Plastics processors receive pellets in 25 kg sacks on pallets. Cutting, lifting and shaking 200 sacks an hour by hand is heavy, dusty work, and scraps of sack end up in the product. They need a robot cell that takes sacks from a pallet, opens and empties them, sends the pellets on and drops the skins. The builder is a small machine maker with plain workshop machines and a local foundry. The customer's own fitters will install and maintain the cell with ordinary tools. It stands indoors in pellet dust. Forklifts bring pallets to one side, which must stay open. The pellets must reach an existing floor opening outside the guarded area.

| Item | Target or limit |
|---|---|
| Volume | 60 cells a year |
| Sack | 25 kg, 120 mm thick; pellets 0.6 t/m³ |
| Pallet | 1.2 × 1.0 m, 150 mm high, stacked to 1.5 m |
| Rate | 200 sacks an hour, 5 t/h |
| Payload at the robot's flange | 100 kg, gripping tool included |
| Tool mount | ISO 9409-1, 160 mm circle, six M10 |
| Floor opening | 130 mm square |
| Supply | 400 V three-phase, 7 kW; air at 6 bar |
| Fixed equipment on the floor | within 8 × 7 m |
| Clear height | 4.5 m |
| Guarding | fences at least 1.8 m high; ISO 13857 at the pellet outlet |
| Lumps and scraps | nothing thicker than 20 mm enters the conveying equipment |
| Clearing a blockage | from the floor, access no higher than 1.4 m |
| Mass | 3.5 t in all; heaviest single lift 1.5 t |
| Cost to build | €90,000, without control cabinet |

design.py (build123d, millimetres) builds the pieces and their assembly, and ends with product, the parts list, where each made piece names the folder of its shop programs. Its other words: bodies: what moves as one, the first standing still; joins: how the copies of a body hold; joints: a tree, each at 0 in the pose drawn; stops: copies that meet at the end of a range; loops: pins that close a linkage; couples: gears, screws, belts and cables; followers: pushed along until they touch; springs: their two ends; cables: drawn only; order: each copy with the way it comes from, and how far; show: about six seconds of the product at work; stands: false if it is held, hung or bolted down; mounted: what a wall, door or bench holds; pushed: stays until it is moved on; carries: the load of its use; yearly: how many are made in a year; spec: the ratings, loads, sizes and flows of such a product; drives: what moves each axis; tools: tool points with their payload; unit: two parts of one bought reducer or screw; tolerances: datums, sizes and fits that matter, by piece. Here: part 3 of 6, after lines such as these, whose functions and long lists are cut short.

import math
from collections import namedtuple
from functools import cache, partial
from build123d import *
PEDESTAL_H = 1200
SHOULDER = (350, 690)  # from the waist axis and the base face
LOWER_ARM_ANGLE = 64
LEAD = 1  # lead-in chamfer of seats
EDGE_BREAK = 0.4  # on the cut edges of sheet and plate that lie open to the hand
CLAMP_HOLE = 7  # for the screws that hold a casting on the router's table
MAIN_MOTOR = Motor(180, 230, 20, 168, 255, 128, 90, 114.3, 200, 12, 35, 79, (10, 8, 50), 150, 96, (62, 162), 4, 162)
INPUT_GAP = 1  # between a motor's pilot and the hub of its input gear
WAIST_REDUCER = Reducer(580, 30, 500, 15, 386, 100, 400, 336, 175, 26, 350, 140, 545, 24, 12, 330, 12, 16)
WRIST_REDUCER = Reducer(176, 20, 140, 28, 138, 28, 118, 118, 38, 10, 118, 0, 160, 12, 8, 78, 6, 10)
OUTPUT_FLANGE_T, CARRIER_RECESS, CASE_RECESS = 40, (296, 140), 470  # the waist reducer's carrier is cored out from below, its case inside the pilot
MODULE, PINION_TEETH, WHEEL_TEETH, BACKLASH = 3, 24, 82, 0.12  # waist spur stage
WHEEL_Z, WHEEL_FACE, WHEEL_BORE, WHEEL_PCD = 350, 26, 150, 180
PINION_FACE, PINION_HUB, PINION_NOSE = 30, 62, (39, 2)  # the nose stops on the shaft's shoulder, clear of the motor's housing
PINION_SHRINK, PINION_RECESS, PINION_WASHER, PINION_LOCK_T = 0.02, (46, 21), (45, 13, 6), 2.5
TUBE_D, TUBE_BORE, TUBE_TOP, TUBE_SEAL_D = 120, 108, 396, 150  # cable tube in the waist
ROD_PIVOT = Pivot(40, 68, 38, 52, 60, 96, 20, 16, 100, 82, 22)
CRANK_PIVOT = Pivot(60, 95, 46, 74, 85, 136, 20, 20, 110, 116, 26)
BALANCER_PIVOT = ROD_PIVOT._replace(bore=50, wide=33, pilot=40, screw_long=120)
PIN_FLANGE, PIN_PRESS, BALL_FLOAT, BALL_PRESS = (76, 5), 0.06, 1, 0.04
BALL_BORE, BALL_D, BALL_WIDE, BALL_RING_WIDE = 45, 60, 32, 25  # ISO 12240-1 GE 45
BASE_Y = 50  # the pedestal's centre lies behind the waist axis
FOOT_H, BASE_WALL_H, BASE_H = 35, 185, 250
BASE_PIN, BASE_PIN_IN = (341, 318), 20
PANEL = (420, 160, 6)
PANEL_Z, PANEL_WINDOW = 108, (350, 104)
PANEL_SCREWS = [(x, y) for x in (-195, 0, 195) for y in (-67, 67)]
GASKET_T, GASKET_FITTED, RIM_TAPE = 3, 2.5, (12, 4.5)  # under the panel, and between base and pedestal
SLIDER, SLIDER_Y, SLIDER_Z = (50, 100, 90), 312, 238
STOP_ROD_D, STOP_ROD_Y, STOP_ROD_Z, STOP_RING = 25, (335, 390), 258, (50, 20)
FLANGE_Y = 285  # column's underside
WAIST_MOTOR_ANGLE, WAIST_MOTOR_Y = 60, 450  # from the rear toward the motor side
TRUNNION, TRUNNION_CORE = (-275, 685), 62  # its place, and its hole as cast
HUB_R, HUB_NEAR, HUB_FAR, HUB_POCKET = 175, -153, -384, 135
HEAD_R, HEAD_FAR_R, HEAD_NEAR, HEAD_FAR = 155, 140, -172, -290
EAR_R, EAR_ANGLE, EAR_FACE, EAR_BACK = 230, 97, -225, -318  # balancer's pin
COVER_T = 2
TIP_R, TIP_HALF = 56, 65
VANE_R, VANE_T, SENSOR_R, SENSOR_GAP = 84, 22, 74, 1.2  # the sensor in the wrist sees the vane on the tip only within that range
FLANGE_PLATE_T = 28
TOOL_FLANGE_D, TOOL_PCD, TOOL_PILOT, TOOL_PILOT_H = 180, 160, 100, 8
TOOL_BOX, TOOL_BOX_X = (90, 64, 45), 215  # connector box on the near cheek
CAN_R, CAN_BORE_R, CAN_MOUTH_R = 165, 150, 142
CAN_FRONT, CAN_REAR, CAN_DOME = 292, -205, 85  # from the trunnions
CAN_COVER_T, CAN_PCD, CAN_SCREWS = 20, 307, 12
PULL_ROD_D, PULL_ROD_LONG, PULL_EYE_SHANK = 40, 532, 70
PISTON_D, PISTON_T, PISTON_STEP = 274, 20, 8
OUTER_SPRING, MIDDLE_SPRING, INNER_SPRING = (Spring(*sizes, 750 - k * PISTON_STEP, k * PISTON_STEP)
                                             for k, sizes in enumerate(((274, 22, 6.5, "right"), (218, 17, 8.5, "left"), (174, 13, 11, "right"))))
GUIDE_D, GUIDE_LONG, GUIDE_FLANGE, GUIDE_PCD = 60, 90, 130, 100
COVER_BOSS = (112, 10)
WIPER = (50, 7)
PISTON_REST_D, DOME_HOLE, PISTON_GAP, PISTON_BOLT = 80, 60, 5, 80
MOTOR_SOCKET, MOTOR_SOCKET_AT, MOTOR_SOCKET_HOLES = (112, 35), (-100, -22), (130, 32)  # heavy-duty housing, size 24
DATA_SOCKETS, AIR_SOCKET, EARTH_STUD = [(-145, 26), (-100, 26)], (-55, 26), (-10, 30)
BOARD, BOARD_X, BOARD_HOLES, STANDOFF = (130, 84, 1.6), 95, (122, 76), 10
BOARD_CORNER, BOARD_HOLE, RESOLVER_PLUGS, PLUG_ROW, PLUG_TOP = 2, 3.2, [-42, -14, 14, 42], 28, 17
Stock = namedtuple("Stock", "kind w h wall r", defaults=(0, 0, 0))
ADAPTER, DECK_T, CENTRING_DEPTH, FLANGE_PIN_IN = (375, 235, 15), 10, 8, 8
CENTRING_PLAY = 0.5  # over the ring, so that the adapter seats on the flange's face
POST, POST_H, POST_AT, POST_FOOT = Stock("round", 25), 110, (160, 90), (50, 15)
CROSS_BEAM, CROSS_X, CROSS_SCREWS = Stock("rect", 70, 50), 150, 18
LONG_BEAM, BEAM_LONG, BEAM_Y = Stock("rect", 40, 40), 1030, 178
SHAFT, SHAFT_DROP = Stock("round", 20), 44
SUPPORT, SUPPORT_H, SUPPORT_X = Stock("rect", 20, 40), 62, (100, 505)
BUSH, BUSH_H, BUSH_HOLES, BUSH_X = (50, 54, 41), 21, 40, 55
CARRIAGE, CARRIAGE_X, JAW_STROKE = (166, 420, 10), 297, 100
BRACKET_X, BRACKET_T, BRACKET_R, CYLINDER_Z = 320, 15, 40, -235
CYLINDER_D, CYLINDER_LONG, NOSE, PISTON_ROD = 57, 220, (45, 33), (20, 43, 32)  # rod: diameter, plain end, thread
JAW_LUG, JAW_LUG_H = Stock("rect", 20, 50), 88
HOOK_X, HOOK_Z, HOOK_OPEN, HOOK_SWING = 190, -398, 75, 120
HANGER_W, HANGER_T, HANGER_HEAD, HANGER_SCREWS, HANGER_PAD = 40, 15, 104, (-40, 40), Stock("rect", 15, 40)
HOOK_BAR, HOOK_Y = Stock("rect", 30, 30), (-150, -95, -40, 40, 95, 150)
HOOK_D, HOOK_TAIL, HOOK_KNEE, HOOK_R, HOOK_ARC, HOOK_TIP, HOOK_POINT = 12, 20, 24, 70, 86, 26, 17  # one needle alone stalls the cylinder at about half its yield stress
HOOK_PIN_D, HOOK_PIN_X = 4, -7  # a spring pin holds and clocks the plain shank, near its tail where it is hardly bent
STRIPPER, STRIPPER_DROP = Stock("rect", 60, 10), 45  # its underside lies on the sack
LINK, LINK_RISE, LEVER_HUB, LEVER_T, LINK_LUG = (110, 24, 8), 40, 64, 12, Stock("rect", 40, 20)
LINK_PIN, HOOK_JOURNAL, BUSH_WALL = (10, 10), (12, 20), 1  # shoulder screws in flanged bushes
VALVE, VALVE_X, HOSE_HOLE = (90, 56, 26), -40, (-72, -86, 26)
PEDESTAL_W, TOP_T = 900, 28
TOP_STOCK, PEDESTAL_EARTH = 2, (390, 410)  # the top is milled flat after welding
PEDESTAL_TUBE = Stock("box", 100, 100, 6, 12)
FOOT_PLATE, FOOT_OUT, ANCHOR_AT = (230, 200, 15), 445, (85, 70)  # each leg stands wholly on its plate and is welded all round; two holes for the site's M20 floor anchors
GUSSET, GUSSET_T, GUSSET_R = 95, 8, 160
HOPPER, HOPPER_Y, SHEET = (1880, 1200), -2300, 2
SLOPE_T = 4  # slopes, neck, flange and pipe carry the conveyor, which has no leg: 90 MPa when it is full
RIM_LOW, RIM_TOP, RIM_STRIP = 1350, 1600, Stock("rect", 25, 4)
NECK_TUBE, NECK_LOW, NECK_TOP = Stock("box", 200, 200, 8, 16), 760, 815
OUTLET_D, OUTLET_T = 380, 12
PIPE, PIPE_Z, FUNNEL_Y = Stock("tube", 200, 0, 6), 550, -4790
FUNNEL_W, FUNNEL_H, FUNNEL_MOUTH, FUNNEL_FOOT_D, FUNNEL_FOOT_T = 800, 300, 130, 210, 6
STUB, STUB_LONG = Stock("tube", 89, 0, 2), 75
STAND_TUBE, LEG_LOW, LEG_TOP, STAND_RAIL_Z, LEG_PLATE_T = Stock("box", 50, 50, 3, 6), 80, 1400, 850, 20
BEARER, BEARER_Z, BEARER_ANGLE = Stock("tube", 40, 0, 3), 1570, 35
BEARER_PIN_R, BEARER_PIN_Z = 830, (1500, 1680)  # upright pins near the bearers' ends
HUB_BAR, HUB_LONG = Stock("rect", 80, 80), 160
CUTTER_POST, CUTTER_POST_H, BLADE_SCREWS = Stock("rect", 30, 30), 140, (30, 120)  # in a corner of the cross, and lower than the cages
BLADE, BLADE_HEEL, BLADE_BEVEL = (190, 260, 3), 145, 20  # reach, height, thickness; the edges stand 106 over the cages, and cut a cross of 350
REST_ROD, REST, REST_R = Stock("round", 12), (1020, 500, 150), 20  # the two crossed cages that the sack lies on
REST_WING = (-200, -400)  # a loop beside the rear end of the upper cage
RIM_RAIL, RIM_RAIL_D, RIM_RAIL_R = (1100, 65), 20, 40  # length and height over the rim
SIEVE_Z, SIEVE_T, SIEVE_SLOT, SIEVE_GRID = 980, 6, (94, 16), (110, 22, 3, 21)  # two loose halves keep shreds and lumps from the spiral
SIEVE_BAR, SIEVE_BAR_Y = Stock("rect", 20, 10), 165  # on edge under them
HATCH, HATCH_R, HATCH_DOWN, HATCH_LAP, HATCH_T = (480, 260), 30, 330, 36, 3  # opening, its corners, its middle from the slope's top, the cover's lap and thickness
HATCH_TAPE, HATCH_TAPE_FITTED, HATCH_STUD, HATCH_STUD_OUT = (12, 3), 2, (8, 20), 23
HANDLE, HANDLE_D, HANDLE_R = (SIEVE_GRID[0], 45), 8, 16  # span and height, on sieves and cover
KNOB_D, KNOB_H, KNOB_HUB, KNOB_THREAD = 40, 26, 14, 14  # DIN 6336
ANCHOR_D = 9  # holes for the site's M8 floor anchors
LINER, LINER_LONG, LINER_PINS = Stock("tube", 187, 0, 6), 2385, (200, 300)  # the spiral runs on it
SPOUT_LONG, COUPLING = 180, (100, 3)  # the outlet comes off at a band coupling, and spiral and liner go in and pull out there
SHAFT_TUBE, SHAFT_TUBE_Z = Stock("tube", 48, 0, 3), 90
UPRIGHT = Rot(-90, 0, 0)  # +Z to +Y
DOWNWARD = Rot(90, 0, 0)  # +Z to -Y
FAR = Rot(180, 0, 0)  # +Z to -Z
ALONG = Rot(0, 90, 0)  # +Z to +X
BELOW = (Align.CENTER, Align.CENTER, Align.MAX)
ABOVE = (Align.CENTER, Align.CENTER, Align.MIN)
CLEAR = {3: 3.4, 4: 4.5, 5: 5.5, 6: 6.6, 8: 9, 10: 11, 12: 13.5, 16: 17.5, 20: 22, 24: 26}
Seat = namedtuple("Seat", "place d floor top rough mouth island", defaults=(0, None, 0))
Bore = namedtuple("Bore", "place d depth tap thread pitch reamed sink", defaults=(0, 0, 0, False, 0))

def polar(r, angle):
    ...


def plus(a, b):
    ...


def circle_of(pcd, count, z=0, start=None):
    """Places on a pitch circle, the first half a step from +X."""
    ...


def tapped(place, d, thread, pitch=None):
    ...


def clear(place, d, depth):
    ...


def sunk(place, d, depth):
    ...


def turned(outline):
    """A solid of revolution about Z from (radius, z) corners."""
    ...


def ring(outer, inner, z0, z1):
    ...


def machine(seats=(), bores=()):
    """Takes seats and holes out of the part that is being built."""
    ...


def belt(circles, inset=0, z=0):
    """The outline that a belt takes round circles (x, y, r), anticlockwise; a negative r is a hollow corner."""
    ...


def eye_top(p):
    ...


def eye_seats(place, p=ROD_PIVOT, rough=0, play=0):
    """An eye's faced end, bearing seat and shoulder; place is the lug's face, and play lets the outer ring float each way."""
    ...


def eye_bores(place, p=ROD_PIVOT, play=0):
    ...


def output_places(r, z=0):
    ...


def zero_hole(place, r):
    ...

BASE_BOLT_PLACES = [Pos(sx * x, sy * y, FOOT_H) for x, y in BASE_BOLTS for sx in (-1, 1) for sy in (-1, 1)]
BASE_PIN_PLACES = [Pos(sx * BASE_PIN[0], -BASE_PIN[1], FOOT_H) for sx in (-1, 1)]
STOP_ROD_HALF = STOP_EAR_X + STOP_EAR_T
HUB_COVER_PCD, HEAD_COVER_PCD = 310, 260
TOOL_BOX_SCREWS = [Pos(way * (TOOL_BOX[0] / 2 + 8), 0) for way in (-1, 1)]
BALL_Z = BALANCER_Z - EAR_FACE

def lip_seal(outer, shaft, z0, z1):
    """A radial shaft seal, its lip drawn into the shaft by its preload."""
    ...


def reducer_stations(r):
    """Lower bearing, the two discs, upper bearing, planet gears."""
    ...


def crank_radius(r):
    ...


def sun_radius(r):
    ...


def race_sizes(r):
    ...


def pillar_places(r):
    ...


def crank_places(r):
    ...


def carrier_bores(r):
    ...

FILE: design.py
@cache
def make_reducer_carrier(r):
    low, _, _, high, _ = reducer_stations(r)
    _, inner = race_sizes(r)
    bore, pin = TUBE_D / 2 if r.hollow else sun_radius(r) + 3, r.race * 0.6
    shoulder = [(d / 2 - 0.02, OUTPUT_FLANGE_T - r.drop) for d in (r.out, r.neck) if r.neck < r.out]
    with BuildPart() as carrier:
        add(turned([(bore if r.hollow else 0, -r.drop), (r.out / 2 - LEAD, -r.drop), (r.out / 2 - 0.02, LEAD - r.drop), *shoulder, (r.neck / 2 - 0.02, low), (inner / 2, low), (inner / 2, low + r.race), (bore if r.hollow else 0, low + r.race)]))
        add(turned([(bore, high), (inner / 2, high), (inner / 2, r.top), (inner / 2 + r.race / 2, r.top), (inner / 2 + r.race / 2, r.top + r.race * 0.4), (bore, r.top + r.race * 0.4)]))
        with Locations(*[p * Pos(0, 0, low + r.race) for p in pillar_places(r)]):
            Cylinder(r.race * 1.1, high - low - r.race, align=ABOVE)
        with Locations(*[p * Pos(0, 0, low + r.race * 0.5) for p in crank_places(r)]):
            Cylinder(pin, r.drop + r.top + r.race, align=ABOVE, mode=Mode.SUBTRACT)
        if r.hollow:
            wall, hub = (d / 2 for d in CARRIER_RECESS)
            add(turned([(hub, -r.drop), (wall, -r.drop), (wall, low - r.race), (wall - r.race, low), (hub, low)]), mode=Mode.SUBTRACT)
        machine(bores=carrier_bores(r))
    return carrier.part


@cache
def make_reducer_bearing(r):
    """Angular-contact main bearing."""
    outer, inner = race_sizes(r)
    with BuildPart() as bearing:
        add(ring(outer - 0.08, inner, 0.04, r.race - 0.04))
        with Locations((0, 0, r.race / 2)):
            Torus((outer + inner) / 4, r.race / 4, mode=Mode.SUBTRACT)
    return bearing.part


@cache
def make_reducer_seal(r):
    return lip_seal(r.neck + r.race * 0.7, r.neck, -r.low, -r.low + r.race * 0.4)


@cache
def make_reducer_disc(r):
    """Cycloid disc, drawn at the root of its lobes."""
    _, (a, b), _, _, _ = reducer_stations(r)
    with BuildPart() as disc:
        with BuildSketch():
            Circle(r.pins / 2 - 1)
            Circle(r.hollow / 2 + 4 if r.hollow else sun_radius(r) + 3, mode=Mode.SUBTRACT)
            with Locations(*pillar_places(r)):
                Circle(r.race * 1.1 + 3, mode=Mode.SUBTRACT)
            with Locations(*crank_places(r)):
                Circle(r.race, mode=Mode.SUBTRACT)
        extrude(amount=b - a)
    return disc.part


@cache
def make_reducer_crank(r):
    """Crankshaft with its needle bearings, the spacer between the discs and its planet gear."""
    low, (a, m0), (m1, b), _, (g0, g1) = reducer_stations(r)
    pin, gear = r.race * 0.6, crank_radius(r) - sun_radius(r) - 0.5
    return turned([(0, low + r.race * 0.5), (pin, low + r.race * 0.5), (pin, a), (r.race, a), (r.race, m0), (r.race + 4, m0), (r.race + 4, m1), (r.race, m1), (r.race, b), (pin, b),
                   (pin, g0), (gear, g0), (gear, g1), (0, g1)])


def input_set(m, rise):
    """The set screw opposite the key; it is as long as it is thick."""
    d = m.key[1]
    return tapped(Pos(-m.shaft / 2 - d - 1, 0, rise - m.shaft_long / 2) * Rot(0, -90, 0), d, d + 3)._replace(depth=d + 4)


@cache
def make_input_gear(r, m, rise):
    """Sits on the motor's keyed shaft, whose flange is rise above the case's seat."""
    g0, g1 = reducer_stations(r)[4]
    hub, end = m.shaft / 2 + m.key[1] + 1, rise - m.shaft_long
    with BuildPart() as gear:
        foot = max(g1 + 1, end - 6)
        add(turned([(0, g0 - 1), (sun_radius(r), g0 - 1), (sun_radius(r), foot), (hub, foot), (hub, rise - m.pilot - INPUT_GAP), (0, rise - m.pilot - INPUT_GAP)]))
        add(ring(m.shaft, 0, end, rise), mode=Mode.SUBTRACT)
        with Locations((m.shaft / 2, 0, end)):
            Box(m.key[1] * 0.8 + 0.4, m.key[0], m.shaft_long, align=ABOVE, mode=Mode.SUBTRACT)
        machine(bores=[input_set(m, rise)])
    return gear.part


WHEEL_RISE = WHEEL_Z - FLANGE_Y
SLEEVE_BORES = [tapped(p, 8, 13) for p in circle_of(WHEEL_PCD, 6, WHEEL_RISE)]


@cache
def make_waist_input():
    """The hollow input sleeve of the waist reducer, with a pilot and a flange for the spur wheel."""
    r = WAIST_REDUCER
    g0, g1 = reducer_stations(r)[4]
    with BuildPart() as sleeve:
        add(turned([(TUBE_D / 2 + 0.04, r.top + r.race * 0.4 + 0.1), (sun_radius(r), r.top + r.race * 0.4 + 0.1), (sun_radius(r), g1 + 1), (WHEEL_PCD / 2 + 9, g1 + 1), (WHEEL_PCD / 2 + 9, WHEEL_RISE),
                    (WHEEL_BORE / 2 - 0.01, WHEEL_RISE), (WHEEL_BORE / 2 - 0.01, WHEEL_RISE + 12), (TUBE_D / 2 + 0.04, WHEEL_RISE + 12)]))
        machine(bores=SLEEVE_BORES)
    return sleeve.part


@cache
def make_cable_tube():
    r, low, collar, top = TUBE_D / 2, -WAIST_REDUCER.drop, WHEEL_RISE + 12.05, TUBE_TOP - FLANGE_Y
    return turned([(TUBE_BORE / 2, low - 5), (r + 10, low - 5), (r + 10, low), (r, low), (r, collar), (r + 6, collar), (r + 6, collar + 4), (r, collar + 4), (r, top - 2), (r - 1, top), (TUBE_BORE / 2, top)])


# ================================================================ waist spur stage
def gear_outline(teeth, phase=0):
    """Involute teeth at 20 degrees, the first on +X."""
    pitch = MODULE * teeth / 2
    base, tip, root = pitch * math.cos(math.radians(20)), pitch + MODULE, pitch - 1.25 * MODULE
    involute = lambda r: math.degrees(math.tan(math.acos(min(base / r, 1))) - math.acos(min(base / r, 1)))
    half = lambda r: 90 / teeth - math.degrees(BACKLASH / 2 / pitch) + involute(pitch) - involute(r)
    start = max(base, root)
    radii = [start, (start + tip) / 2, tip]
    with BuildSketch() as outline:
        with BuildLine():
            for k in range(teeth):
                mid = phase + k * 360 / teeth
                for way in (-1, 1):
                    ThreePointArc(*[polar(r, mid + way * half(r)) for r in radii])
                    if start > root:
                        Line(polar(root, mid + way * half(start)), polar(start, mid + way * half(start)))
                Line(polar(tip, mid - half(tip)), polar(tip, mid + half(tip)))
                Line(polar(root, mid + half(start)), polar(root, mid + 360 / teeth - half(start)))
        make_face()
    return outline.sketch


PINION_LONG = WAIST_MOTOR_Y - MAIN_MOTOR.pilot - WHEEL_Z + 2
KEYWAY_TO = MAIN_MOTOR.shaft / 2 + 3.4  # DIN 6885
PINION_BORE = MAIN_MOTOR.shaft - PINION_SHRINK
WHEEL_WEB = 14
WHEEL_BORES = [clear(p, 8, WHEEL_WEB) for p in circle_of(WHEEL_PCD, 6, WHEEL_WEB)]

def pinion_outline():
    tip, bore, (recess, deep) = MODULE * (PINION_TEETH + 2) / 2, PINION_BORE / 2, PINION_RECESS
    return [(bore, deep), (recess / 2, deep), (recess / 2, 0), (tip, 0), (tip, PINION_FACE), (PINION_HUB / 2, PINION_FACE), (PINION_HUB / 2, PINION_LONG - PINION_NOSE[1]),
            (PINION_NOSE[0] / 2, PINION_LONG - PINION_NOSE[1]), (PINION_NOSE[0] / 2, PINION_LONG), (bore + 0.5, PINION_LONG), (bore, PINION_LONG - 0.5)]


@cache
def make_waist_pinion():
    with BuildPart() as pinion:
        add(turned(pinion_outline()))
        with BuildSketch():
            Circle(MODULE * PINION_TEETH)
            add(gear_outline(PINION_TEETH), mode=Mode.SUBTRACT)
        extrude(amount=PINION_FACE, mode=Mode.SUBTRACT)
        Box(KEYWAY_TO, MAIN_MOTOR.key[0], PINION_LONG, align=(Align.MIN, Align.CENTER, Align.MIN), mode=Mode.SUBTRACT)
    return pinion.part


def wheel_outline():
    tip, bore, rim = MODULE * (WHEEL_TEETH + 2) / 2, WHEEL_BORE / 2, WHEEL_PCD / 2 + 14
    return [(bore + 0.5, 0), (tip, 0), (tip, WHEEL_FACE), (rim, WHEEL_FACE), (rim, WHEEL_WEB), (bore, WHEEL_WEB), (bore, 0.5)]


@cache
def make_waist_wheel():
    with BuildPart() as wheel:
        extrude(gear_outline(WHEEL_TEETH), amount=WHEEL_FACE)
        add(turned(wheel_outline()), mode=Mode.INTERSECT)
        machine(bores=WHEEL_BORES)
    return wheel.part


# ================================================================ tool flange (z = 0 on its face)
FLANGE_WEB = 10
TOOL_FLANGE_BORES = [*[tapped(FAR * p, 10, 18) for p in circle_of(TOOL_PCD, 6)], Bore(FAR * Pos(TOOL_PCD / 2, 0), 10, 14, reamed=True), zero_hole(Pos(0, 0, FLANGE_PLATE_T / 2), TOOL_FLANGE_D / 2),
                     *[clear(p, 10, FLANGE_WEB) for p in output_places(WRIST_REDUCER, FLANGE_PLATE_T)]]


def tool_flange_outline():
    r, pilot, seat, t = TOOL_FLANGE_D / 2, TOOL_PILOT / 2, WRIST_REDUCER.out / 2, FLANGE_PLATE_T
    return [(18, t - FLANGE_WEB), (pilot - 2, t - FLANGE_WEB), (pilot - 2, TOOL_PILOT_H), (pilot, TOOL_PILOT_H), (pilot, LEAD), (pilot + LEAD, 0), (r - LEAD, 0), (r, LEAD), (r, t - 2), (r - 2, t), (seat + 6, t), (seat + 6, t + 5), (seat + 0.5, t + 5), (seat, t + 4.5), (seat, t), (18, t)]


@cache
def make_tool_flange():
    with BuildPart() as flange:
        add(turned(tool_flange_outline()))
        machine(bores=TOOL_FLANGE_BORES)
    return flange.part


# ================================================================ balancer's inner pieces (Z along the rod)
CAN_COVER_BORES = [*[sunk(p, 8, CAN_COVER_T) for p in circle_of(CAN_PCD, CAN_SCREWS, CAN_COVER_T)], *[tapped(FAR * p, 8, 11) for p in circle_of(GUIDE_PCD, 4)]]
GUIDE_NOSE, GUIDE_FLANGE_T = COVER_BOSS[1], 12
GUIDE_BORES = [clear(p, 8, GUIDE_FLANGE_T) for p in circle_of(GUIDE_PCD, 4)]
PILOTS_H = INNER_SPRING.seat + PISTON_STEP
PULL_EYE_BORE = tapped(Pos(-PULL_EYE_SHANK, 0, BALL_Z) * Rot(0, -90, 0), 20, 22)


@cache
def make_balancer_cover():
    with BuildPart() as cover:
        with BuildSketch():
            Circle(CAN_R)
            Circle(GUIDE_D / 2 + 0.2, mode=Mode.SUBTRACT)
        extrude(amount=CAN_COVER_T)
        machine(bores=CAN_COVER_BORES)
    return deburred(cover.part)


@cache
def make_cover_boss():
    return ring(COVER_BOSS[0], GUIDE_D + 1, 0, COVER_BOSS[1])


@cache
def make_wiper():
    return lip_seal(WIPER[0], PULL_ROD_D, -WIPER[1], 0)


def guide_outline():
    """z = 0 on the cover's inner face."""
    bore, r, top = PULL_ROD_D / 2 + 0.04, GUIDE_D / 2, CAN_COVER_T + GUIDE_NOSE
    return [(bore, top - GUIDE_LONG), (r, top - GUIDE_LONG), (r, -GUIDE_FLANGE_T), (GUIDE_FLANGE / 2, -GUIDE_FLANGE_T), (GUIDE_FLANGE / 2, 0), (r, 0), (r, top - LEAD), (r - LEAD, top),
            (WIPER[0] / 2 + 0.5, top), (WIPER[0] / 2, top - 0.5), (WIPER[0] / 2, top - WIPER[1]), (bore + LEAD, top - WIPER[1]), (bore, top - WIPER[1] - LEAD)]


@cache
def make_rod_guide():
    with BuildPart() as guide:
        add(turned(guide_outline()))
        machine(bores=GUIDE_BORES)
    return guide.part


PULL_ROD_BORES = [tapped(Pos(), 20, 34), tapped(Pos(0, 0, -PULL_ROD_LONG) * FAR, 20, PISTON_BOLT - PISTON_T), Bore(Pos(PULL_ROD_D / 2, 0, 100 - PULL_ROD_LONG) * ALONG, 12, PULL_ROD_D + 1)]  # the last takes a tommy bar


@cache
def make_pull_rod():
    with BuildPart() as rod:
        Cylinder(PULL_ROD_D / 2, PULL_ROD_LONG, align=BELOW)
        machine(bores=PULL_ROD_BORES)
    return rod.part


def spring_pilots():
    """A step inside each spring, from the outer one in."""
    return [(s.outer / 2 - s.wire - 1 - dr, s.seat + dz) for s in (OUTER_SPRING, MIDDLE_SPRING, INNER_SPRING) for dr, dz in ((0, 0), (0, PISTON_STEP - 2), (2, PISTON_STEP))]


def piston_outline():
    """z = 0 on the outer spring's seat, which is level with the rod's end."""
    r, rod = PISTON_D / 2, PULL_ROD_D / 2 + 0.1
    return [(CLEAR[20] / 2, -PISTON_T), (r - 2, -PISTON_T), (r, 2 - PISTON_T), (r, 0), *spring_pilots(), (rod + LEAD, PILOTS_H), (rod, PILOTS_H - LEAD), (rod, 0), (CLEAR[20] / 2, 0)]


@cache
def make_piston():
    return turned(piston_outline())


def spring_seat_outline():
    """z = 0 on the cover; pressed on the guide's flange."""
    bore = GUIDE_FLANGE / 2 - 0.04
    return [(bore + LEAD, 0), *spring_pilots(), (bore, PILOTS_H), (bore, LEAD)]


@cache
def make_spring_seat():
    return turned(spring_seat_outline())


def pull_eye_outline():
    return [(0, 0, ROD_PIVOT.eye / 2), (6 - PULL_EYE_SHANK, 18, 6), (6 - PULL_EYE_SHANK, -18, 6)]


PULL_EYE_LOW, BALL_SEAT = 9, BALL_Z - BALL_RING_WIDE / 2
PULL_EYE_SEATS = [eye_seats(Pos())[1]._replace(d=BALANCER_PIVOT.outer - BALL_PRESS, floor=BALL_SEAT), Seat(Pos(), BALANCER_PIVOT.shoulder, PULL_EYE_LOW - 0.5, BALL_SEAT)]


@cache
def make_pull_eye():
    with BuildPart() as eye:
        extrude(Face(belt(pull_eye_outline(), 0, PULL_EYE_LOW)), amount=eye_top(ROD_PIVOT) - PULL_EYE_LOW, dir=(0, 0, 1))
        machine(PULL_EYE_SEATS, [*eye_bores(Pos()), PULL_EYE_BORE])
    return eye.part


BALANCER_PIN = plus(SHOULDER, polar(EAR_R, LOWER_ARM_ANGLE + EAR_ANGLE))
BALANCER_SPAN = math.dist(TRUNNION, BALANCER_PIN)
BALANCER_ANGLE = math.degrees(math.atan2(BALANCER_PIN[1] - TRUNNION[1], BALANCER_PIN[0] - TRUNNION[0]))
PISTON_X = BALANCER_SPAN - PULL_EYE_SHANK - PULL_ROD_LONG
SPRING_FITTED = CAN_FRONT - PISTON_X


@cache
def make_spring(s):
    return ring(s.outer, s.outer - 2 * s.wire, 0, SPRING_FITTED - 2 * s.seat)


# ================================================================ sheet covers
def round_cover(d, hole, pcd, count):
    with BuildPart() as cover:
        with BuildSketch():
            Circle(d / 2)
            Circle(hole / 2, mode=Mode.SUBTRACT)
            with PolarLocations(pcd / 2, count, 180 / count):
                Circle(CLEAR[6] / 2, mode=Mode.SUBTRACT)
        extrude(amount=COVER_T)
    return cover.part


@cache
def make_shoulder_cover():
    return deburred(round_cover(2 * HUB_R - 14, 60, HUB_COVER_PCD, 6))


@cache
def make_elbow_cover():
    return round_cover(2 * HEAD_FAR_R - 4, CRANK_PIVOT.collar + 2, HEAD_COVER_PCD, 4)


# ================================================================ sawn stock and flat plates
def sawn(stock, long, bores=(), mitres=(0, 0)):
    """A length of bar or tube along Z from 0; a mitre rises toward +X."""
    with BuildPart() as piece:
        with BuildSketch(Plane.XY.offset(-stock.w if any(mitres) else 0)):
            for inset, mode in ((0, Mode.ADD), (stock.wall, Mode.SUBTRACT))[:2 if stock.wall else 1]:
                if not stock.h:
                    Circle(stock.w / 2 - inset, mode=mode)
                elif stock.r:
                    RectangleRounded(stock.w - 2 * inset, stock.h - 2 * inset, stock.r - inset, mode=mode)
                else:
                    Rectangle(stock.w, stock.h)
        extrude(amount=long + 2 * stock.w * any(mitres))
        if any(mitres):
            for z, mitre, keep in zip((0, long), mitres, (Keep.TOP, Keep.BOTTOM)):
                split(bisect_by=Plane(Pos(0, 0, z) * Rot(0, -mitre, 0)), keep=keep)
        machine(bores=bores)
    return piece.part


def plate(w, h, t, r=0, holes=(), bores=()):
    """A cut plate on z = 0; holes (x, y, d) are cut with it, bores are drilled."""
    with BuildPart() as piece:
        with BuildSketch():
            RectangleRounded(w, h, r) if r else Rectangle(w, h)
            for x, y, d in holes:
                with Locations((x, y)):
                    Circle(d / 2, mode=Mode.SUBTRACT)
        extrude(amount=t)
        machine(bores=bores)
    return piece.part


def outer_edges(face):
    return face.outer_wire().edges()


def over_the_foot(face):
    """The outline of a sloping sheet without its lowest edge, on which it stands for welding."""
    return outer_edges(face).sort_by(Axis.Y)[1:]


def deburred(blank, free=None, outline=outer_edges):
    """A cut sheet with the outline of its upper face broken; free picks a face's edges that no weld covers, and these are broken on both faces."""
    with BuildPart() as sheet:
        add(blank)
        under, *_, upper = sheet.faces().sort_by(Axis.Z)
        edges = [*outline(upper), *([*free(upper), *free(under)] if free else [])]
        chamfer(list(dict.fromkeys(edges)), EDGE_BREAK)
    return sheet.part


def corners(x, y, z=0):
    return [Pos(sx * x, sy * y, z) for sx in (-1, 1) for sy in (-1, 1)]


def bent_rod(d, points, r):
    with BuildPart() as rod:
        with BuildLine() as path:
            FilletPolyline(*points, radius=r)
        with BuildSketch(Plane(points[0], z_dir=Vector(points[1]) - Vector(points[0]))):
            Circle(d / 2)
        sweep(path=path.line)
    return rod.part


# ================================================================ trailing stop of the waist
SLIDER_BAR = Stock("rect", *SLIDER[:2])
SLIDER_BORES = [Bore(Pos(SLIDER[0] / 2, y - SLIDER_Y - SLIDER[1] / 2, STOP_ROD_Z - SLIDER_Z) * ALONG, STOP_ROD_D, SLIDER[0] + 2, reamed=True, sink=STOP_ROD_D + 2) for y in STOP_ROD_Y]
STOP_ROD_GROUND = STOP_ROD_D - 0.1


@cache
def make_stop_slider():
    return sawn(SLIDER_BAR, SLIDER[2], SLIDER_BORES)


@cache
def make_stop_rod():
    return sawn(Stock("round", STOP_ROD_GROUND), 2 * STOP_ROD_HALF)


# ================================================================ connector panel and resolver board (z = 0 on the gasket)
MOTOR_SOCKET_SCREWS = [Pos(*MOTOR_SOCKET_AT) * p for p in corners(MOTOR_SOCKET_HOLES[0] / 2, MOTOR_SOCKET_HOLES[1] / 2, PANEL[2])]
BOARD_SCREWS = corners(BOARD_HOLES[0] / 2, BOARD_HOLES[1] / 2)
PANEL_BORES = [tapped(p, d, PANEL[2] + 3) for d, row in ((4, MOTOR_SOCKET_SCREWS), (3, [Pos(BOARD_X, 0, PANEL[2]) * p for p in BOARD_SCREWS]), (6, [Pos(*EARTH_STUD, PANEL[2])])) for p in row]
TOOL_BOX_PORTS = [Pos(x, way * (TOOL_BOX[1] / 2 + 16), TOOL_BOX[2] / 2 + 2) * Rot(-90 * way, 0, 0) for way in (1, -1) for x in (-22, 22)]
SENSOR_PORT = Pos(-TOOL_BOX[0] / 2 - 16, -18, TOOL_BOX[2] / 2 + 2) * Rot(0, -90, 0)
SENSOR_THREAD, SENSOR_LONG = 56, 66
SENSOR_FACE = Pos(SENSOR_R, 0, -TIP_HALF - SENSOR_GAP) * FAR
SENSOR_OUTLET = Pos(0, 9, SENSOR_LONG - 5) * UPRIGHT


@cache
def make_connector_panel():
    with BuildPart() as panel:
        add(plate(*PANEL, 8, [*[(*p, CLEAR[6]) for p in PANEL_SCREWS], *[(*p, 25.4) for p in DATA_SOCKETS], (*AIR_SOCKET, 16.4)], PANEL_BORES))
        with BuildSketch(), Locations(MOTOR_SOCKET_AT):
            RectangleRounded(*MOTOR_SOCKET, 3)
        extrude(amount=PANEL[2], mode=Mode.SUBTRACT)
    return deburred(panel.part, outer_edges)


@cache
def make_panel_gasket():
    with BuildPart() as gasket:
        add(plate(*PANEL[:2], GASKET_T, 8, [(*p, CLEAR[6]) for p in PANEL_SCREWS]))
        add(plate(*PANEL_WINDOW, GASKET_T, 16), mode=Mode.SUBTRACT)
    return gasket.part


@cache
def make_limit_sensor():
    """z = 0 on its face."""
    with BuildPart() as sensor:
        add(turned([(0, 0), (5.5, 0), (6, 0.5), (6, SENSOR_THREAD), (5, SENSOR_THREAD), (5, SENSOR_LONG), (0, SENSOR_LONG)]))
        with Locations(SENSOR_OUTLET):
            Cylinder(3.5, 9, align=BELOW)
    return sensor.part


@cache
def make_motor_socket():
    (w, h), (x, y) = MOTOR_SOCKET, MOTOR_SOCKET_HOLES
    with BuildPart() as socket:
        add(plate(x + 10, y + 11, 4, 4, [(*tuple(p.position)[:2], CLEAR[4]) for p in corners(x / 2, y / 2)]))
        add(plate(w + 8, h + 8, 29, 5))
        add(Pos(0, 0, -18) * plate(w - 6, h - 4, 18, 3))
        add(Pos(0, 0, 14) * plate(w, h, 15, 3), mode=Mode.SUBTRACT)
    return socket.part


@cache
def make_bulkhead(d):
    """A round socket or air coupling with a collar and a threaded neck."""
    return turned([(0, -20), (d / 2, -20), (d / 2, 0), (d / 2 + 3, 0), (d / 2 + 3, 4), (d / 2 - 1, 4), (d / 2 - 1, 20), (d / 2 - 4, 20), (d / 2 - 4, 8), (0, 8)])


@cache
def make_standoff():
    with BuildPart() as standoff:
        with BuildSketch():
            RegularPolygon(2.75, 6, major_radius=False)
        extrude(amount=STANDOFF)
        Cylinder(1.5, 6, align=BELOW)
        add(ring(3, 0, STANDOFF - 6, STANDOFF), mode=Mode.SUBTRACT)
    return standoff.part


@cache
def make_resolver_board():
    return plate(*BOARD, BOARD_CORNER, [(*tuple(p.position)[:2], BOARD_HOLE) for p in BOARD_SCREWS])


@cache
def make_tool_box():
    w, h, deep = TOOL_BOX
    with BuildPart() as box:
        add(plate(w, h, deep, 6))
        add(plate(w + 30, 24, 4, 6, [(p.position.X, 0, CLEAR[6]) for p in TOOL_BOX_SCREWS]))
        with Locations(*TOOL_BOX_PORTS, SENSOR_PORT):
            Cylinder(9, 18, align=BELOW)
        with Locations(*corners(w / 2 - 8, h / 2 - 8, deep)):
            Cylinder(3.5, 2, align=ABOVE)
    return box.part


# ================================================================ gripper
DECK_Z = -ADAPTER[2] - POST_H - POST_FOOT[1]
BEAM_TOP = DECK_Z - DECK_T - CROSS_BEAM.h
BEAM_LOW = BEAM_TOP - LONG_BEAM.h
SHAFT_Z = BEAM_LOW - SHAFT_DROP
CARRIAGE_TOP = SHAFT_Z - BUSH_H
LUG_X = BRACKET_X - PISTON_ROD[1] - PISTON_ROD[2] + JAW_LUG.w / 2
POST_PLACES = corners(*POST_AT)
ADAPTER_SEAT = Seat(Pos(0, 0, ADAPTER[2]), TOOL_PILOT, -CENTRING_DEPTH, 0.5, TOOL_PILOT - 10, 0)
ADAPTER_BORES = [*[clear(p, 10, ADAPTER[2]) for p in [*circle_of(TOOL_PCD, 6, ADAPTER[2]), *corners(*POST_AT, ADAPTER[2])]], Bore(Pos(TOOL_PCD / 2, 0, ADAPTER[2]), 10, FLANGE_PIN_IN, reamed=True)]
ADAPTER_CLAMPS = [Bore(Pos(x, 0, ADAPTER[2]), CLAMP_HOLE, ADAPTER[2] + 1) for x in (-115, 115)]
POST_BORES = [tapped(Pos(0, 0, POST_H), 10, 20), tapped(FAR, 10, 29)]
VALVE_SCREWS = [Pos(VALVE_X + way * (VALVE[0] / 2 - 6), 0) for way in (-1, 1)]
DECK_BORES = [tapped(p * Pos(0, 0, DECK_T), 5, DECK_T + 2) for p in VALVE_SCREWS]
CROSS_LONG = 2 * BEAM_Y + LONG_BEAM.w
BRACKET_SCREWS = (-10, 10)  # from the beam's middle
BRACKET_HALF = BEAM_Y - LONG_BEAM.w / 2
BRACKET_MID = BEAM_TOP - LONG_BEAM.h / 2 - CYLINDER_Z
# bars lie along their Z, with Y up
CROSS_BORES = [clear(Pos(x, CROSS_BEAM.h / 2, CROSS_LONG / 2 + way * z) * UPRIGHT, 10, CROSS_BEAM.h) for way in (-1, 1) for x, z in ((-CROSS_SCREWS, BEAM_Y), (CROSS_SCREWS, BEAM_Y), (POST_AT[0] - CROSS_X, POST_AT[1]))]
BEAM_BORES = [b for way in (-1, 1) for b in (
    *[tapped(Pos(0, LONG_BEAM.h / 2, BEAM_LONG / 2 + way * (CROSS_X + x)) * UPRIGHT, 10, 24) for x in (-CROSS_SCREWS, CROSS_SCREWS)],
    *[clear(Pos(0, LONG_BEAM.h / 2, BEAM_LONG / 2 + way * x) * UPRIGHT, 10, LONG_BEAM.h) for x in SUPPORT_X],
    *[clear(Pos(LONG_BEAM.w / 2, y, BEAM_LONG / 2 + way * (BRACKET_X - BRACKET_T / 2)) * ALONG, 6, LONG_BEAM.w) for y in BRACKET_SCREWS],
    *[tapped(Pos(LONG_BEAM.w / 2, 0, BEAM_LONG / 2 + way * (HOOK_X + x)) * ALONG, 8, 23) for x in HANGER_SCREWS])]
SUPPORT_SET = Pos(0, SUPPORT.h / 2, SUPPORT_H - SHAFT_DROP) * UPRIGHT
SUPPORT_BORES = [tapped(Pos(0, 0, SUPPORT_H), 10, 23), Bore(Pos(SUPPORT.w / 2, 0, SUPPORT_H - SHAFT_DROP) * ALONG, SHAFT.w + 0.03, SUPPORT.w + 2, reamed=True, sink=SHAFT.w + 2), tapped(SUPPORT_SET, 8, 13)]
SHAFT_LEAD = (0.5, 3)  # ground on both ends
BRACKET_BORES = [tapped(Pos(way * BRACKET_HALF, BRACKET_MID + y, BRACKET_T / 2) * Rot(0, way * 90, 0), 6, 23) for way in (-1, 1) for y in BRACKET_SCREWS]
BUSH_PLACES = corners(BUSH_X, BEAM_Y)
BUSH_SCREWS = corners(BUSH_HOLES / 2, BUSH_HOLES / 2)
BUSH_BORES = [tapped(p * FAR, 6, 12) for p in BUSH_SCREWS]
LUG_SCREWS = [Pos(0, y) for y in (-15, 15)]
LUG_BORES = [*[tapped(p * FAR, 8, 18) for p in LUG_SCREWS], tapped(Pos(JAW_LUG.w / 2, 0, CYLINDER_Z - CARRIAGE_TOP) * ALONG, 16, JAW_LUG.w + 3, 1.5)]
HOOK_AXIS = Pos(HOOK_X, 0, HOOK_Z) * DOWNWARD  # X outward, Y up
HANGER_Y = CROSS_LONG / 2 + HANGER_PAD.w
HOOK_BAR_LONG, STRIPPER_LONG = 2 * (HANGER_Y - BUSH_WALL) - 0.5, 2 * (HANGER_Y + HANGER_T) + 10
HANGER_MID, HANGER_LOW, STRIPPER_SCREWS = BEAM_TOP - LONG_BEAM.h / 2 - HOOK_Z, STRIPPER.h - STRIPPER_DROP, (-10, 10)
LEVER_R, LEVER_OPEN = JAW_STROKE / 2 / math.sin(math.radians(HOOK_SWING / 2)), 90 - HOOK_SWING / 2
LEVER_PIN = polar(LEVER_R, LEVER_OPEN)
LINK_ANGLE = math.degrees(math.asin((LINK_RISE - LEVER_PIN[1]) / LINK[0]))
LUG_PIN = plus(LEVER_PIN, polar(LINK[0], LINK_ANGLE))
LINK_LUG_AT, LINK_LUG_END = Pos(HOOK_X + LUG_PIN[0] - CARRIAGE_X, (LINK_PIN[1] + LINK_LUG.h) / 2), 14
LINK_LUG_H, LINK_LUG_SCREWS = CARRIAGE_TOP - CARRIAGE[2] - HOOK_Z - LINK_RISE + LINK_LUG_END, [Pos(x, 0) for x in (-12, 12)]
LINK_LUG_BORES = [*[tapped(p * Pos(0, 0, LINK_LUG_H), 8, 18) for p in LINK_LUG_SCREWS], tapped(Pos(0, -LINK_LUG.h / 2, LINK_LUG_END) * DOWNWARD, 8, LINK_LUG.h + 3)]
LINK_BORES = [Bore(Pos(x, 0) * FAR, LINK_PIN[0] + 2 * BUSH_WALL, LINK[2] + 2, reamed=True, sink=LINK_PIN[0] + 4 * BUSH_WALL) for x in (0, LINK[0])]
LEVER_SET = Rot(0, 0, HOOK_OPEN - LEVER_OPEN + 180) * Pos(LEVER_HUB / 2, 0, LEVER_T / 2) * ALONG
LEVER_BORES = [tapped(Pos(LEVER_R, 0, LEVER_T), 8, LEVER_T + 3), tapped(LEVER_SET, 6, (LEVER_HUB - HOOK_BAR.w) / 2 + 2)]
HANGER_BORES = [Bore(FAR, HOOK_JOURNAL[0] + 2 * BUSH_WALL, HANGER_T + 2, reamed=True, sink=HOOK_JOURNAL[0] + 4 * BUSH_WALL), *[clear(Pos(x, HANGER_MID) * FAR, 8, HANGER_T) for x in HANGER_SCREWS],
                *[tapped(Pos(x, HANGER_LOW, HANGER_T / 2) * DOWNWARD, 6, 18) for x in STRIPPER_SCREWS]]
HANGER_PAD_BORES = [clear(Pos(HANGER_PAD.w / 2, 0, HANGER_HEAD / 2 + x) * ALONG, 8, HANGER_PAD.w) for x in HANGER_SCREWS]
STRIPPER_BORES = [sunk(Pos(x, -STRIPPER.h / 2, STRIPPER_LONG / 2 + way * (HANGER_Y + HANGER_T / 2)) * DOWNWARD, 6, STRIPPER.h) for way in (-1, 1) for x in STRIPPER_SCREWS]
HOOK_PIN_AT = Pos(HOOK_PIN_X, HOOK_BAR.h / 2) * UPRIGHT
HOOK_BAR_BORES = [*[Bore(Pos(HOOK_BAR.w / 2, 0, HOOK_BAR_LONG / 2 + y) * ALONG, HOOK_D + 0.1, HOOK_BAR.w + 1) for y in HOOK_Y], *[tapped(end, 10, 19) for end in (FAR, Pos(0, 0, HOOK_BAR_LONG))]]
HOOK_PIN_BORES = [Bore(Pos(0, 0, HOOK_BAR_LONG / 2 + y) * HOOK_PIN_AT, HOOK_PIN_D, HOOK_BAR.h + 1) for y in HOOK_Y]
CARRIAGE_BORES = [*[clear(Pos(0, 0, CARRIAGE[2]) * b * p, 6, CARRIAGE[2]) for b in BUSH_PLACES for p in BUSH_SCREWS],
                  *[clear(Pos(0, 0, CARRIAGE[2]) * p, 8, CARRIAGE[2]) for p in (*[Pos(LUG_X - CARRIAGE_X, 0) * p for p in LUG_SCREWS], *[LINK_LUG_AT * p for p in LINK_LUG_SCREWS])]]
KNEE_ANGLE = math.degrees(math.asin(HOOK_KNEE / (HOOK_R - HOOK_KNEE)))
HOOK_SHANK = polar(HOOK_R - HOOK_KNEE, KNEE_ANGLE)[0]
HOOK_END = Rot(0, 0, KNEE_ANGLE + HOOK_ARC) * Pos(HOOK_R, HOOK_TIP)
HOOK_EDGE = [(HOOK_END * Pos(way * 0.75 * HOOK_D, -abs(way) * 1.5 * HOOK_POINT)).position for way in (1, 0, -1)]  # of the four-sided point
CYLINDER_PORTS = [Pos(0, CYLINDER_D / 2 + 18, z) * UPRIGHT for z in (-17, 17 - CYLINDER_LONG)]
VALVE_PORTS = [Pos(way * (VALVE[0] / 2 + 14), y, VALVE[2] / 2) * Rot(0, way * 90, 0) for way in (1, -1) for y in (-16, 16)]
VALVE_FEEDS = [Pos(x, -VALVE[1] / 2 - 14, z) * DOWNWARD for x, z in ((-16, VALVE[2] / 2), (16, VALVE[2] + 14))]  # air, coil


def centring_outline():
    r, top = TOOL_PILOT / 2 - 0.02, CENTRING_DEPTH + TOOL_PILOT_H - CENTRING_PLAY
    return [(r - 4, 0), (r - LEAD, 0), (r, LEAD), (r, top - LEAD), (r - LEAD, top), (r - 4, top)]


@cache
def make_centring_ring():
    return turned(centring_outline())


@cache
def make_adapter_plate():
    with BuildPart() as adapter:
        add(deburred(plate(*ADAPTER, 4, [(0, 0, ADAPTER_SEAT.rough), HOSE_HOLE]), outer_edges))
        machine([ADAPTER_SEAT], ADAPTER_CLAMPS + ADAPTER_BORES)
    return adapter.part


@cache
def make_hose_bush():
    r = HOSE_HOLE[2] / 2
    return turned([(r - 2.5, -ADAPTER[2]), (r + 0.3, -ADAPTER[2]), (r + 0.3, 0), (r + 4, 0), (r + 4, 2), (r - 1, 2), (r - 2.5, 0)])


@cache
def make_gripper_post():
    return sawn(POST, POST_H, POST_BORES)


@cache
def make_post_foot():
    return ring(POST_FOOT[0], CLEAR[10], 0, POST_FOOT[1])


@cache
def make_gripper_deck():
    return deburred(plate(*ADAPTER[:2], DECK_T, 4, [(*tuple(p.position)[:2], CLEAR[10]) for p in POST_PLACES], DECK_BORES), outer_edges)


@cache
def make_cross_beam():
    return sawn(CROSS_BEAM, CROSS_LONG, CROSS_BORES)


@cache
def make_long_beam():
    return sawn(LONG_BEAM, BEAM_LONG, BEAM_BORES)


@cache
def make_shaft_support():
    return sawn(SUPPORT, SUPPORT_H, SUPPORT_BORES)


def guide_shaft_profile():
    r, (drop, long) = SHAFT.w / 2, SHAFT_LEAD
    return [(r - drop, 0), (r, long), (r, BEAM_LONG - long), (r - drop, BEAM_LONG)]


@cache
def make_guide_shaft():
    return turned([(0, 0), *guide_shaft_profile(), (0, BEAM_LONG)])


@cache
def make_cylinder_bracket():
    low, high = BRACKET_MID - LONG_BEAM.h / 2, BRACKET_MID + LONG_BEAM.h / 2
    with BuildPart() as bracket:
        with BuildSketch():
            Polygon((-BRACKET_HALF, high), (-BRACKET_HALF, low), (-100, low), (-BRACKET_R, -BRACKET_R), (BRACKET_R, -BRACKET_R), (100, low), (BRACKET_HALF, low), (BRACKET_HALF, high), align=None)
            Circle(NOSE[0] / 2 + 0.2, mode=Mode.SUBTRACT)
        extrude(amount=BRACKET_T)
        machine(bores=BRACKET_BORES)
    return deburred(bracket.part, outer_edges)


@cache
def make_carriage():
    return deburred(plate(*CARRIAGE, 4, bores=CARRIAGE_BORES), outer_edges)


@cache
def make_ball_bush():
    with BuildPart() as bush:
        Box(*BUSH, align=ABOVE)
        chamfer(bush.edges().filter_by(Axis.X).group_by(Axis.Z)[-1], 6)
        add(Pos(0, 0, BUSH_H) * ALONG * ring(SHAFT.w + 0.04, 0, -BUSH[0], BUSH[0]), mode=Mode.SUBTRACT)
        machine(bores=BUSH_BORES)
    return bush.part


@cache
def make_jaw_lug():
    return sawn(JAW_LUG, JAW_LUG_H, LUG_BORES)


@cache
def make_hook_bar():
    return sawn(HOOK_BAR, HOOK_BAR_LONG, HOOK_PIN_BORES + HOOK_BAR_BORES)


@cache
def make_hook():
    """The origin lies on the hook bar's axis."""
    with BuildPart() as hook:
        with BuildLine() as path:
            shank = Line((-HOOK_TAIL, 0), (HOOK_SHANK, 0))
            knee = JernArc(shank @ 1, shank % 1, HOOK_KNEE, 90 + KNEE_ANGLE)
            bow = JernArc(knee @ 1, knee % 1, HOOK_R, HOOK_ARC)
            Line(bow @ 1, HOOK_END.position)
        with BuildSketch(Plane.YZ.offset(-HOOK_TAIL)):
            Circle(HOOK_D / 2)
        sweep(path=path.line)
        tip = HOOK_END * Pos(0, -0.2) * DOWNWARD
        with BuildPart(mode=Mode.SUBTRACT):
            add(tip * ring(2 * HOOK_D, 0, -1, 1.5 * HOOK_POINT))
            with BuildSketch(Plane(tip).offset(1.5 * HOOK_POINT)) as heel:
                RegularPolygon(0.75 * HOOK_D, 4)
            loft([heel.sketch.face(), Vertex(tip.position)], mode=Mode.SUBTRACT)
        machine(bores=[Bore(HOOK_PIN_AT, HOOK_PIN_D, HOOK_BAR.h)])
    return hook.part


@cache
def make_hanger():
    w, head, beam_half = HANGER_W / 2, HANGER_HEAD / 2, LONG_BEAM.h / 2
    side = [(w, HANGER_LOW), (w, HANGER_MID - 2 * beam_half), (head, HANGER_MID - beam_half), (head, HANGER_MID + beam_half)]
    with BuildPart() as hanger:
        with BuildSketch() as outline:
            Polygon(*side, *[(-x, y) for x, y in side[::-1]], align=None)
            fillet(outline.vertices(), 3)
        extrude(amount=HANGER_T)
        machine(bores=HANGER_BORES)
    return hanger.part


@cache
def make_hanger_pad():
    return sawn(HANGER_PAD, HANGER_HEAD, HANGER_PAD_BORES)


@cache
def make_stripper_bar():
    return sawn(STRIPPER, STRIPPER_LONG, STRIPPER_BORES)


@cache
def make_hook_lever():
    with BuildPart() as lever:
        with BuildSketch():
            add(Face(belt([(0, 0, LEVER_HUB / 2), (LEVER_R, 0, LINK[1] / 2)])))
            Rectangle(HOOK_BAR.w + 0.3, HOOK_BAR.h + 0.3, rotation=HOOK_OPEN - LEVER_OPEN, mode=Mode.SUBTRACT)
        extrude(amount=LEVER_T)
        machine(bores=LEVER_BORES)
    return lever.part


@cache
def make_hook_link():
    with BuildPart() as link:
        with BuildSketch(), Locations((LINK[0] / 2, 0)):
            SlotCenterToCenter(*LINK[:2])
        extrude(amount=LINK[2])
        machine(bores=LINK_BORES)
    return link.part


@cache
def make_link_lug():
    return sawn(LINK_LUG, LINK_LUG_H, LINK_LUG_BORES)


@cache
def make_cylinder_body():
    """z = 0 on the shoulder behind the nose."""
    r, end, rod = CYLINDER_D / 2, -CYLINDER_LONG, PISTON_ROD[0] / 2 + 0.04
    with BuildPart() as body:
        add(turned([(0, end), (r - 2, end), (r, end + 2), (r, end + 34), (r - 2, end + 34), (r - 2, -34), (r, -34), (r, 0), (NOSE[0] / 2, 0), (NOSE[0] / 2, NOSE[1]), (rod, NOSE[1]), (rod, -40),
                    (25, -40), (25, -80 - JAW_STROKE), (0, -80 - JAW_STROKE)]))
        with Locations(*CYLINDER_PORTS):
            Cylinder(7, 20, align=BELOW)
    return body.part


@cache
def make_cylinder_rod():
    d, plain, thread = PISTON_ROD
    return turned([(0, -80 - JAW_STROKE), (24.96, -80 - JAW_STROKE), (24.96, -40 - JAW_STROKE), (d / 2, -40 - JAW_STROKE), (d / 2, plain), (8, plain), (8, plain + thread), (0, plain + thread)])


@cache
def make_valve():
    w, h, high = VALVE
    with BuildPart() as valve:
        add(plate(w, h, high, 2, [(p.position.X - VALVE_X, 0, CLEAR[5]) for p in VALVE_SCREWS]))
        add(Pos(0, 0, high) * plate(w - 24, h, 28, 2))
        with Locations(*VALVE_PORTS, *VALVE_FEEDS):
            Cylinder(7, 16, align=BELOW)
    return valve.part


# ================================================================ pedestal
LEG_XY = (PEDESTAL_W - PEDESTAL_TUBE.w) / 2
PEDESTAL_LEG_LONG = PEDESTAL_H - TOP_T - FOOT_PLATE[2]
PEDESTAL_RAIL_LONG = PEDESTAL_W - 2 * PEDESTAL_TUBE.w

TOP_BORES = [*[tapped(Pos(0, -BASE_Y, TOP_T - FOOT_H) * p, 24, TOP_T + 6) for p in BASE_BOLT_PLACES], *[Bore(Pos(0, -BASE_Y, TOP_T - FOOT_H) * p, 20, BASE_PIN_IN, reamed=True) for p in BASE_PIN_PLACES],
             tapped(Pos(*PEDESTAL_EARTH, TOP_T), 6, 12)]


@cache
def make_pedestal_top():
    with BuildPart() as top:
        add(deburred(plate(PEDESTAL_W, PEDESTAL_W, TOP_T, PEDESTAL_TUBE.r), outer_edges))
        machine(bores=TOP_BORES)
    return top.part


@cache
def make_pedestal_leg():
    return sawn(PEDESTAL_TUBE, PEDESTAL_LEG_LONG)


@cache
def make_pedestal_rail():
    return sawn(PEDESTAL_TUBE, PEDESTAL_RAIL_LONG)


@cache
def make_foot_plate():
    return plate(*FOOT_PLATE, 20, [(ANCHOR_AT[0], way * ANCHOR_AT[1], CLEAR[20]) for way in (-1, 1)])


@cache
def make_gusset():
    with BuildPart() as gusset:
        with BuildSketch():
            with BuildLine():
                Polyline((8, GUSSET), (0, GUSSET), (0, 10), (10, 0), (GUSSET, 0), (GUSSET, 8))
                RadiusArc((GUSSET, 8), (8, GUSSET), GUSSET_R)
            make_face()
        extrude(amount=GUSSET_T)
    return gusset.part


# ================================================================ hopper, pipe and funnel
HOPPER_IN = [v / 2 - SHEET for v in HOPPER]
RIM_H = RIM_TOP - RIM_LOW
THROAT = NECK_TUBE.w / 2 - NECK_TUBE.wall - 1
STAND_XY = [v - STAND_TUBE.w / 2 for v in HOPPER_IN]
STAND_RAILS = [2 * v - STAND_TUBE.w for v in STAND_XY]
PIPE_TOP, PIPE_LONG, LINER_SAG = NECK_LOW - OUTLET_T, HOPPER_Y - FUNNEL_Y - SPOUT_LONG, (PIPE.w - LINER.w) / 2 - PIPE.wall
INLET_BORE = Bore(Pos(PIPE.w / 2, 0, PIPE_TOP - PIPE_Z) * ALONG, SHAFT_TUBE.w, 10)
BEARER_START = HUB_BAR.w / 2 / math.cos(math.radians(BEARER_ANGLE))
BEARER_LONG = HOPPER_IN[1] / math.sin(math.radians(BEARER_ANGLE)) - BEARER_START
BEARER_MITRES, ELBOW_MITRES, PIPE_MITRES, SPOUT_MITRES = (BEARER_ANGLE, BEARER_ANGLE - 90), (0, 45), (-45, 0), (0, -45)
REST_HALF, REST_END_H, REST_ROD_LONG = REST[1] / 2 + REST_R + REST_ROD.w, REST[2] - 2 * REST_ROD.w, REST[0] + 2 * REST_ROD.w
REST_END_PATH = [(0.5, 0, 0), (REST_HALF, 0, 0), (REST_HALF, 0, REST_END_H), (-REST_HALF, 0, REST_END_H), (-REST_HALF, 0, 0), (-0.5, 0, 0)]
REST_WING_PATH = [(REST_WING[x], 0, up * REST_END_H) for x, up in ((0, 0), (1, 0), (1, 1), (0, 1))]
REST_TOP = BEARER_Z + BEARER.w / 2 + 2 * REST_ROD.w + REST[2]
BEARER_BORE = Bore(Pos(0, BEARER.w / 2, BEARER_PIN_R - BEARER_START) * UPRIGHT, REST_ROD.w, BEARER.w + 1)
RIM_STRIPS = [2 * HOPPER_IN[0], 2 * (HOPPER_IN[1] - RIM_STRIP.w)]
PIPE_BORES, LINER_BORES = ([hole(Pos(x, PIPE.w / 2, z) * UPRIGHT, 6, deep) for z in LINER_PINS]
                           for hole, x, deep in ((tapped, 0, PIPE.wall + 3), (clear, -LINER_SAG, PIPE.wall + LINER.wall + 1)))
RIM_RAIL_PATH = [(0, way * RIM_RAIL[0] / 2, up * RIM_RAIL[1]) for way, up in ((-1, 0), (-1, 1), (1, 1), (1, 0))]
HANDLE_PATH = [(way * HANDLE[0] / 2, 0, up * HANDLE[1]) for way, up in ((-1, 0), (-1, 1), (1, 1), (1, 0))]
HATCH_STUDS = [(x * (HATCH[0] / 2 - HATCH_R), y * (HATCH[1] / 2 + HATCH_STUD_OUT)) for x in (-1, 0, 1) for y in (-1, 1)]
LEG_PLATE_BORE = tapped(Pos(0, 0, LEG_PLATE_T), 16, LEG_PLATE_T + 4)
CUTTER_POST_XY = (CUTTER_POST.w + BLADE[2]) / 2
CUTTER_POST_BORES = [tapped(Rot(0, 0, angle) * Pos(0, CUTTER_POST.h / 2, z) * UPRIGHT, 6, 8.5) for angle in (90, 180) for z in BLADE_SCREWS]


def fall(run, high, thick):
    """How far a sloping sheet's inner face falls when its outer edge stands high under its top."""
    return high - thick * run / math.hypot(run, high)


SLOPE_DROPS = [fall(v - THROAT, RIM_LOW - NECK_TOP, SLOPE_T) for v in HOPPER_IN[::-1]]
SIEVE = [v - (v - THROAT) * (RIM_LOW - SIEVE_Z) / drop for v, drop in zip(HOPPER_IN, SLOPE_DROPS[::-1])]  # half sizes of the hopper where it lies
SIEVE_MITRE = math.degrees(math.atan2(HOPPER_IN[0] - THROAT, SLOPE_DROPS[1]))
SIEVE_BAR_LONG, SIEVE_BAR_MITRES = 2 * SIEVE[0] - SIEVE_BAR.w * math.tan(math.radians(SIEVE_MITRE)), (-SIEVE_MITRE, SIEVE_MITRE)
FUNNEL_DROP = fall((FUNNEL_W - FUNNEL_MOUTH) / 2, FUNNEL_H - FUNNEL_FOOT_T, SHEET)


def slope(outline, thick=SLOPE_T):
    """A hopper's face, from half of its outline, which runs from the top edge down."""
    with BuildPart() as sheet:
        with BuildSketch():
            Polygon(*outline[::-1], *[(-x, y) for x, y in outline], align=None)
        extrude(amount=thick)
    return sheet.part


@cache
def make_front_wall():
    return deburred(plate(HOPPER[0], RIM_H, SHEET, holes=[(0, 0, STUB.w - 2 * STUB.wall)]))


@cache
def make_rear_wall():
    return deburred(plate(HOPPER[0], RIM_H, SHEET))


@cache
def make_side_wall():
    return deburred(plate(2 * HOPPER_IN[1], RIM_H, SHEET))


def long_slope_blank():
    (a, b), leg = HOPPER_IN, STAND_TUBE.w + 0.3
    slant = math.hypot(b - THROAT, SLOPE_DROPS[0])
    return slope([(a - leg, 0), (a - leg, -slant * leg / (a - THROAT)), (THROAT, -slant)])


@cache
def make_long_slope():
    return deburred(long_slope_blank(), outline=over_the_foot)


@cache
def make_hatch_slope():
    with BuildPart() as sheet:
        add(long_slope_blank())
        with BuildSketch(), Locations((0, -HATCH_DOWN)):
            RectangleRounded(*HATCH, HATCH_R)
            with Locations(*HATCH_STUDS):
                Circle(HATCH_STUD[0] / 2)
        extrude(amount=SLOPE_T, mode=Mode.SUBTRACT)
    return deburred(sheet.part, lambda face: face.inner_wires().sort_by(SortBy.LENGTH)[-1].edges(), over_the_foot)


@cache
def make_hatch_cover():
    return deburred(plate(*[v + 2 * HATCH_LAP for v in HATCH], HATCH_T, HATCH_R, [(*at, HATCH_STUD[0] + 2) for at in HATCH_STUDS]), outer_edges)


@cache
def make_hatch_tape():
    with BuildPart() as tape:
        with BuildSketch():
            for out, mode in ((HATCH_TAPE[0], Mode.ADD), (0, Mode.SUBTRACT)):
                RectangleRounded(*[v + 2 * out for v in HATCH], HATCH_R + out, mode=mode)
        extrude(amount=HATCH_TAPE[1])
    return tape.part


@cache
def make_handle():
    return bent_rod(HANDLE_D, HANDLE_PATH, HANDLE_R)


@cache
def make_star_knob():
    with BuildPart() as knob:
        with BuildSketch(Plane.XY.offset(KNOB_H / 2)) as star:
            Circle(KNOB_D / 2)
            with PolarLocations(0.56 * KNOB_D, 7):
                Circle(0.15 * KNOB_D, mode=Mode.SUBTRACT)
            fillet(star.vertices(), 0.06 * KNOB_D)
        extrude(amount=KNOB_H / 2)
        Cylinder(KNOB_HUB / 2, KNOB_H / 2, align=ABOVE)
        Cylinder(HATCH_STUD[0] / 2, KNOB_THREAD, align=ABOVE, mode=Mode.SUBTRACT)
    return knob.part


@cache
def make_short_slope():
    (a, b), leg = HOPPER_IN, STAND_TUBE.w + 0.3
    slant, share = math.hypot(a - THROAT, SLOPE_DROPS[1]), (leg + SLOPE_T / 2) / (a - THROAT)
    foot = (THROAT - (b - THROAT) * EDGE_BREAK / slant, -slant - EDGE_BREAK)  # this flat slope lies on the neck with its broken edge
    return deburred(slope([(b - leg, 0), (b - leg, -slant * share), (b - (b - THROAT) * share, -slant * share), foot]))


@cache
def make_funnel_side():
    blank = slope([(FUNNEL_W / 2, 0), (FUNNEL_MOUTH / 2, -math.hypot((FUNNEL_W - FUNNEL_MOUTH) / 2, FUNNEL_DROP))], SHEET)
    return deburred(blank, lambda face: face.edges().group_by(Axis.Y)[-1], over_the_foot)


@cache
def make_funnel_foot():
    with BuildPart() as foot:
        with BuildSketch():
            Circle(FUNNEL_FOOT_D / 2)
            RectangleRounded(FUNNEL_MOUTH, FUNNEL_MOUTH, 3, mode=Mode.SUBTRACT)
            with PolarLocations(FUNNEL_FOOT_D / 2 - 13, 4):
                Circle(ANCHOR_D / 2, mode=Mode.SUBTRACT)
        extrude(amount=FUNNEL_FOOT_T)
    return foot.part


@cache
def make_neck():
    return sawn(NECK_TUBE, NECK_TOP - NECK_LOW)


@cache
def make_outlet_flange():
    return deburred(ring(OUTLET_D, PIPE.w - 2 * PIPE.wall, 0, OUTLET_T), outer_edges)
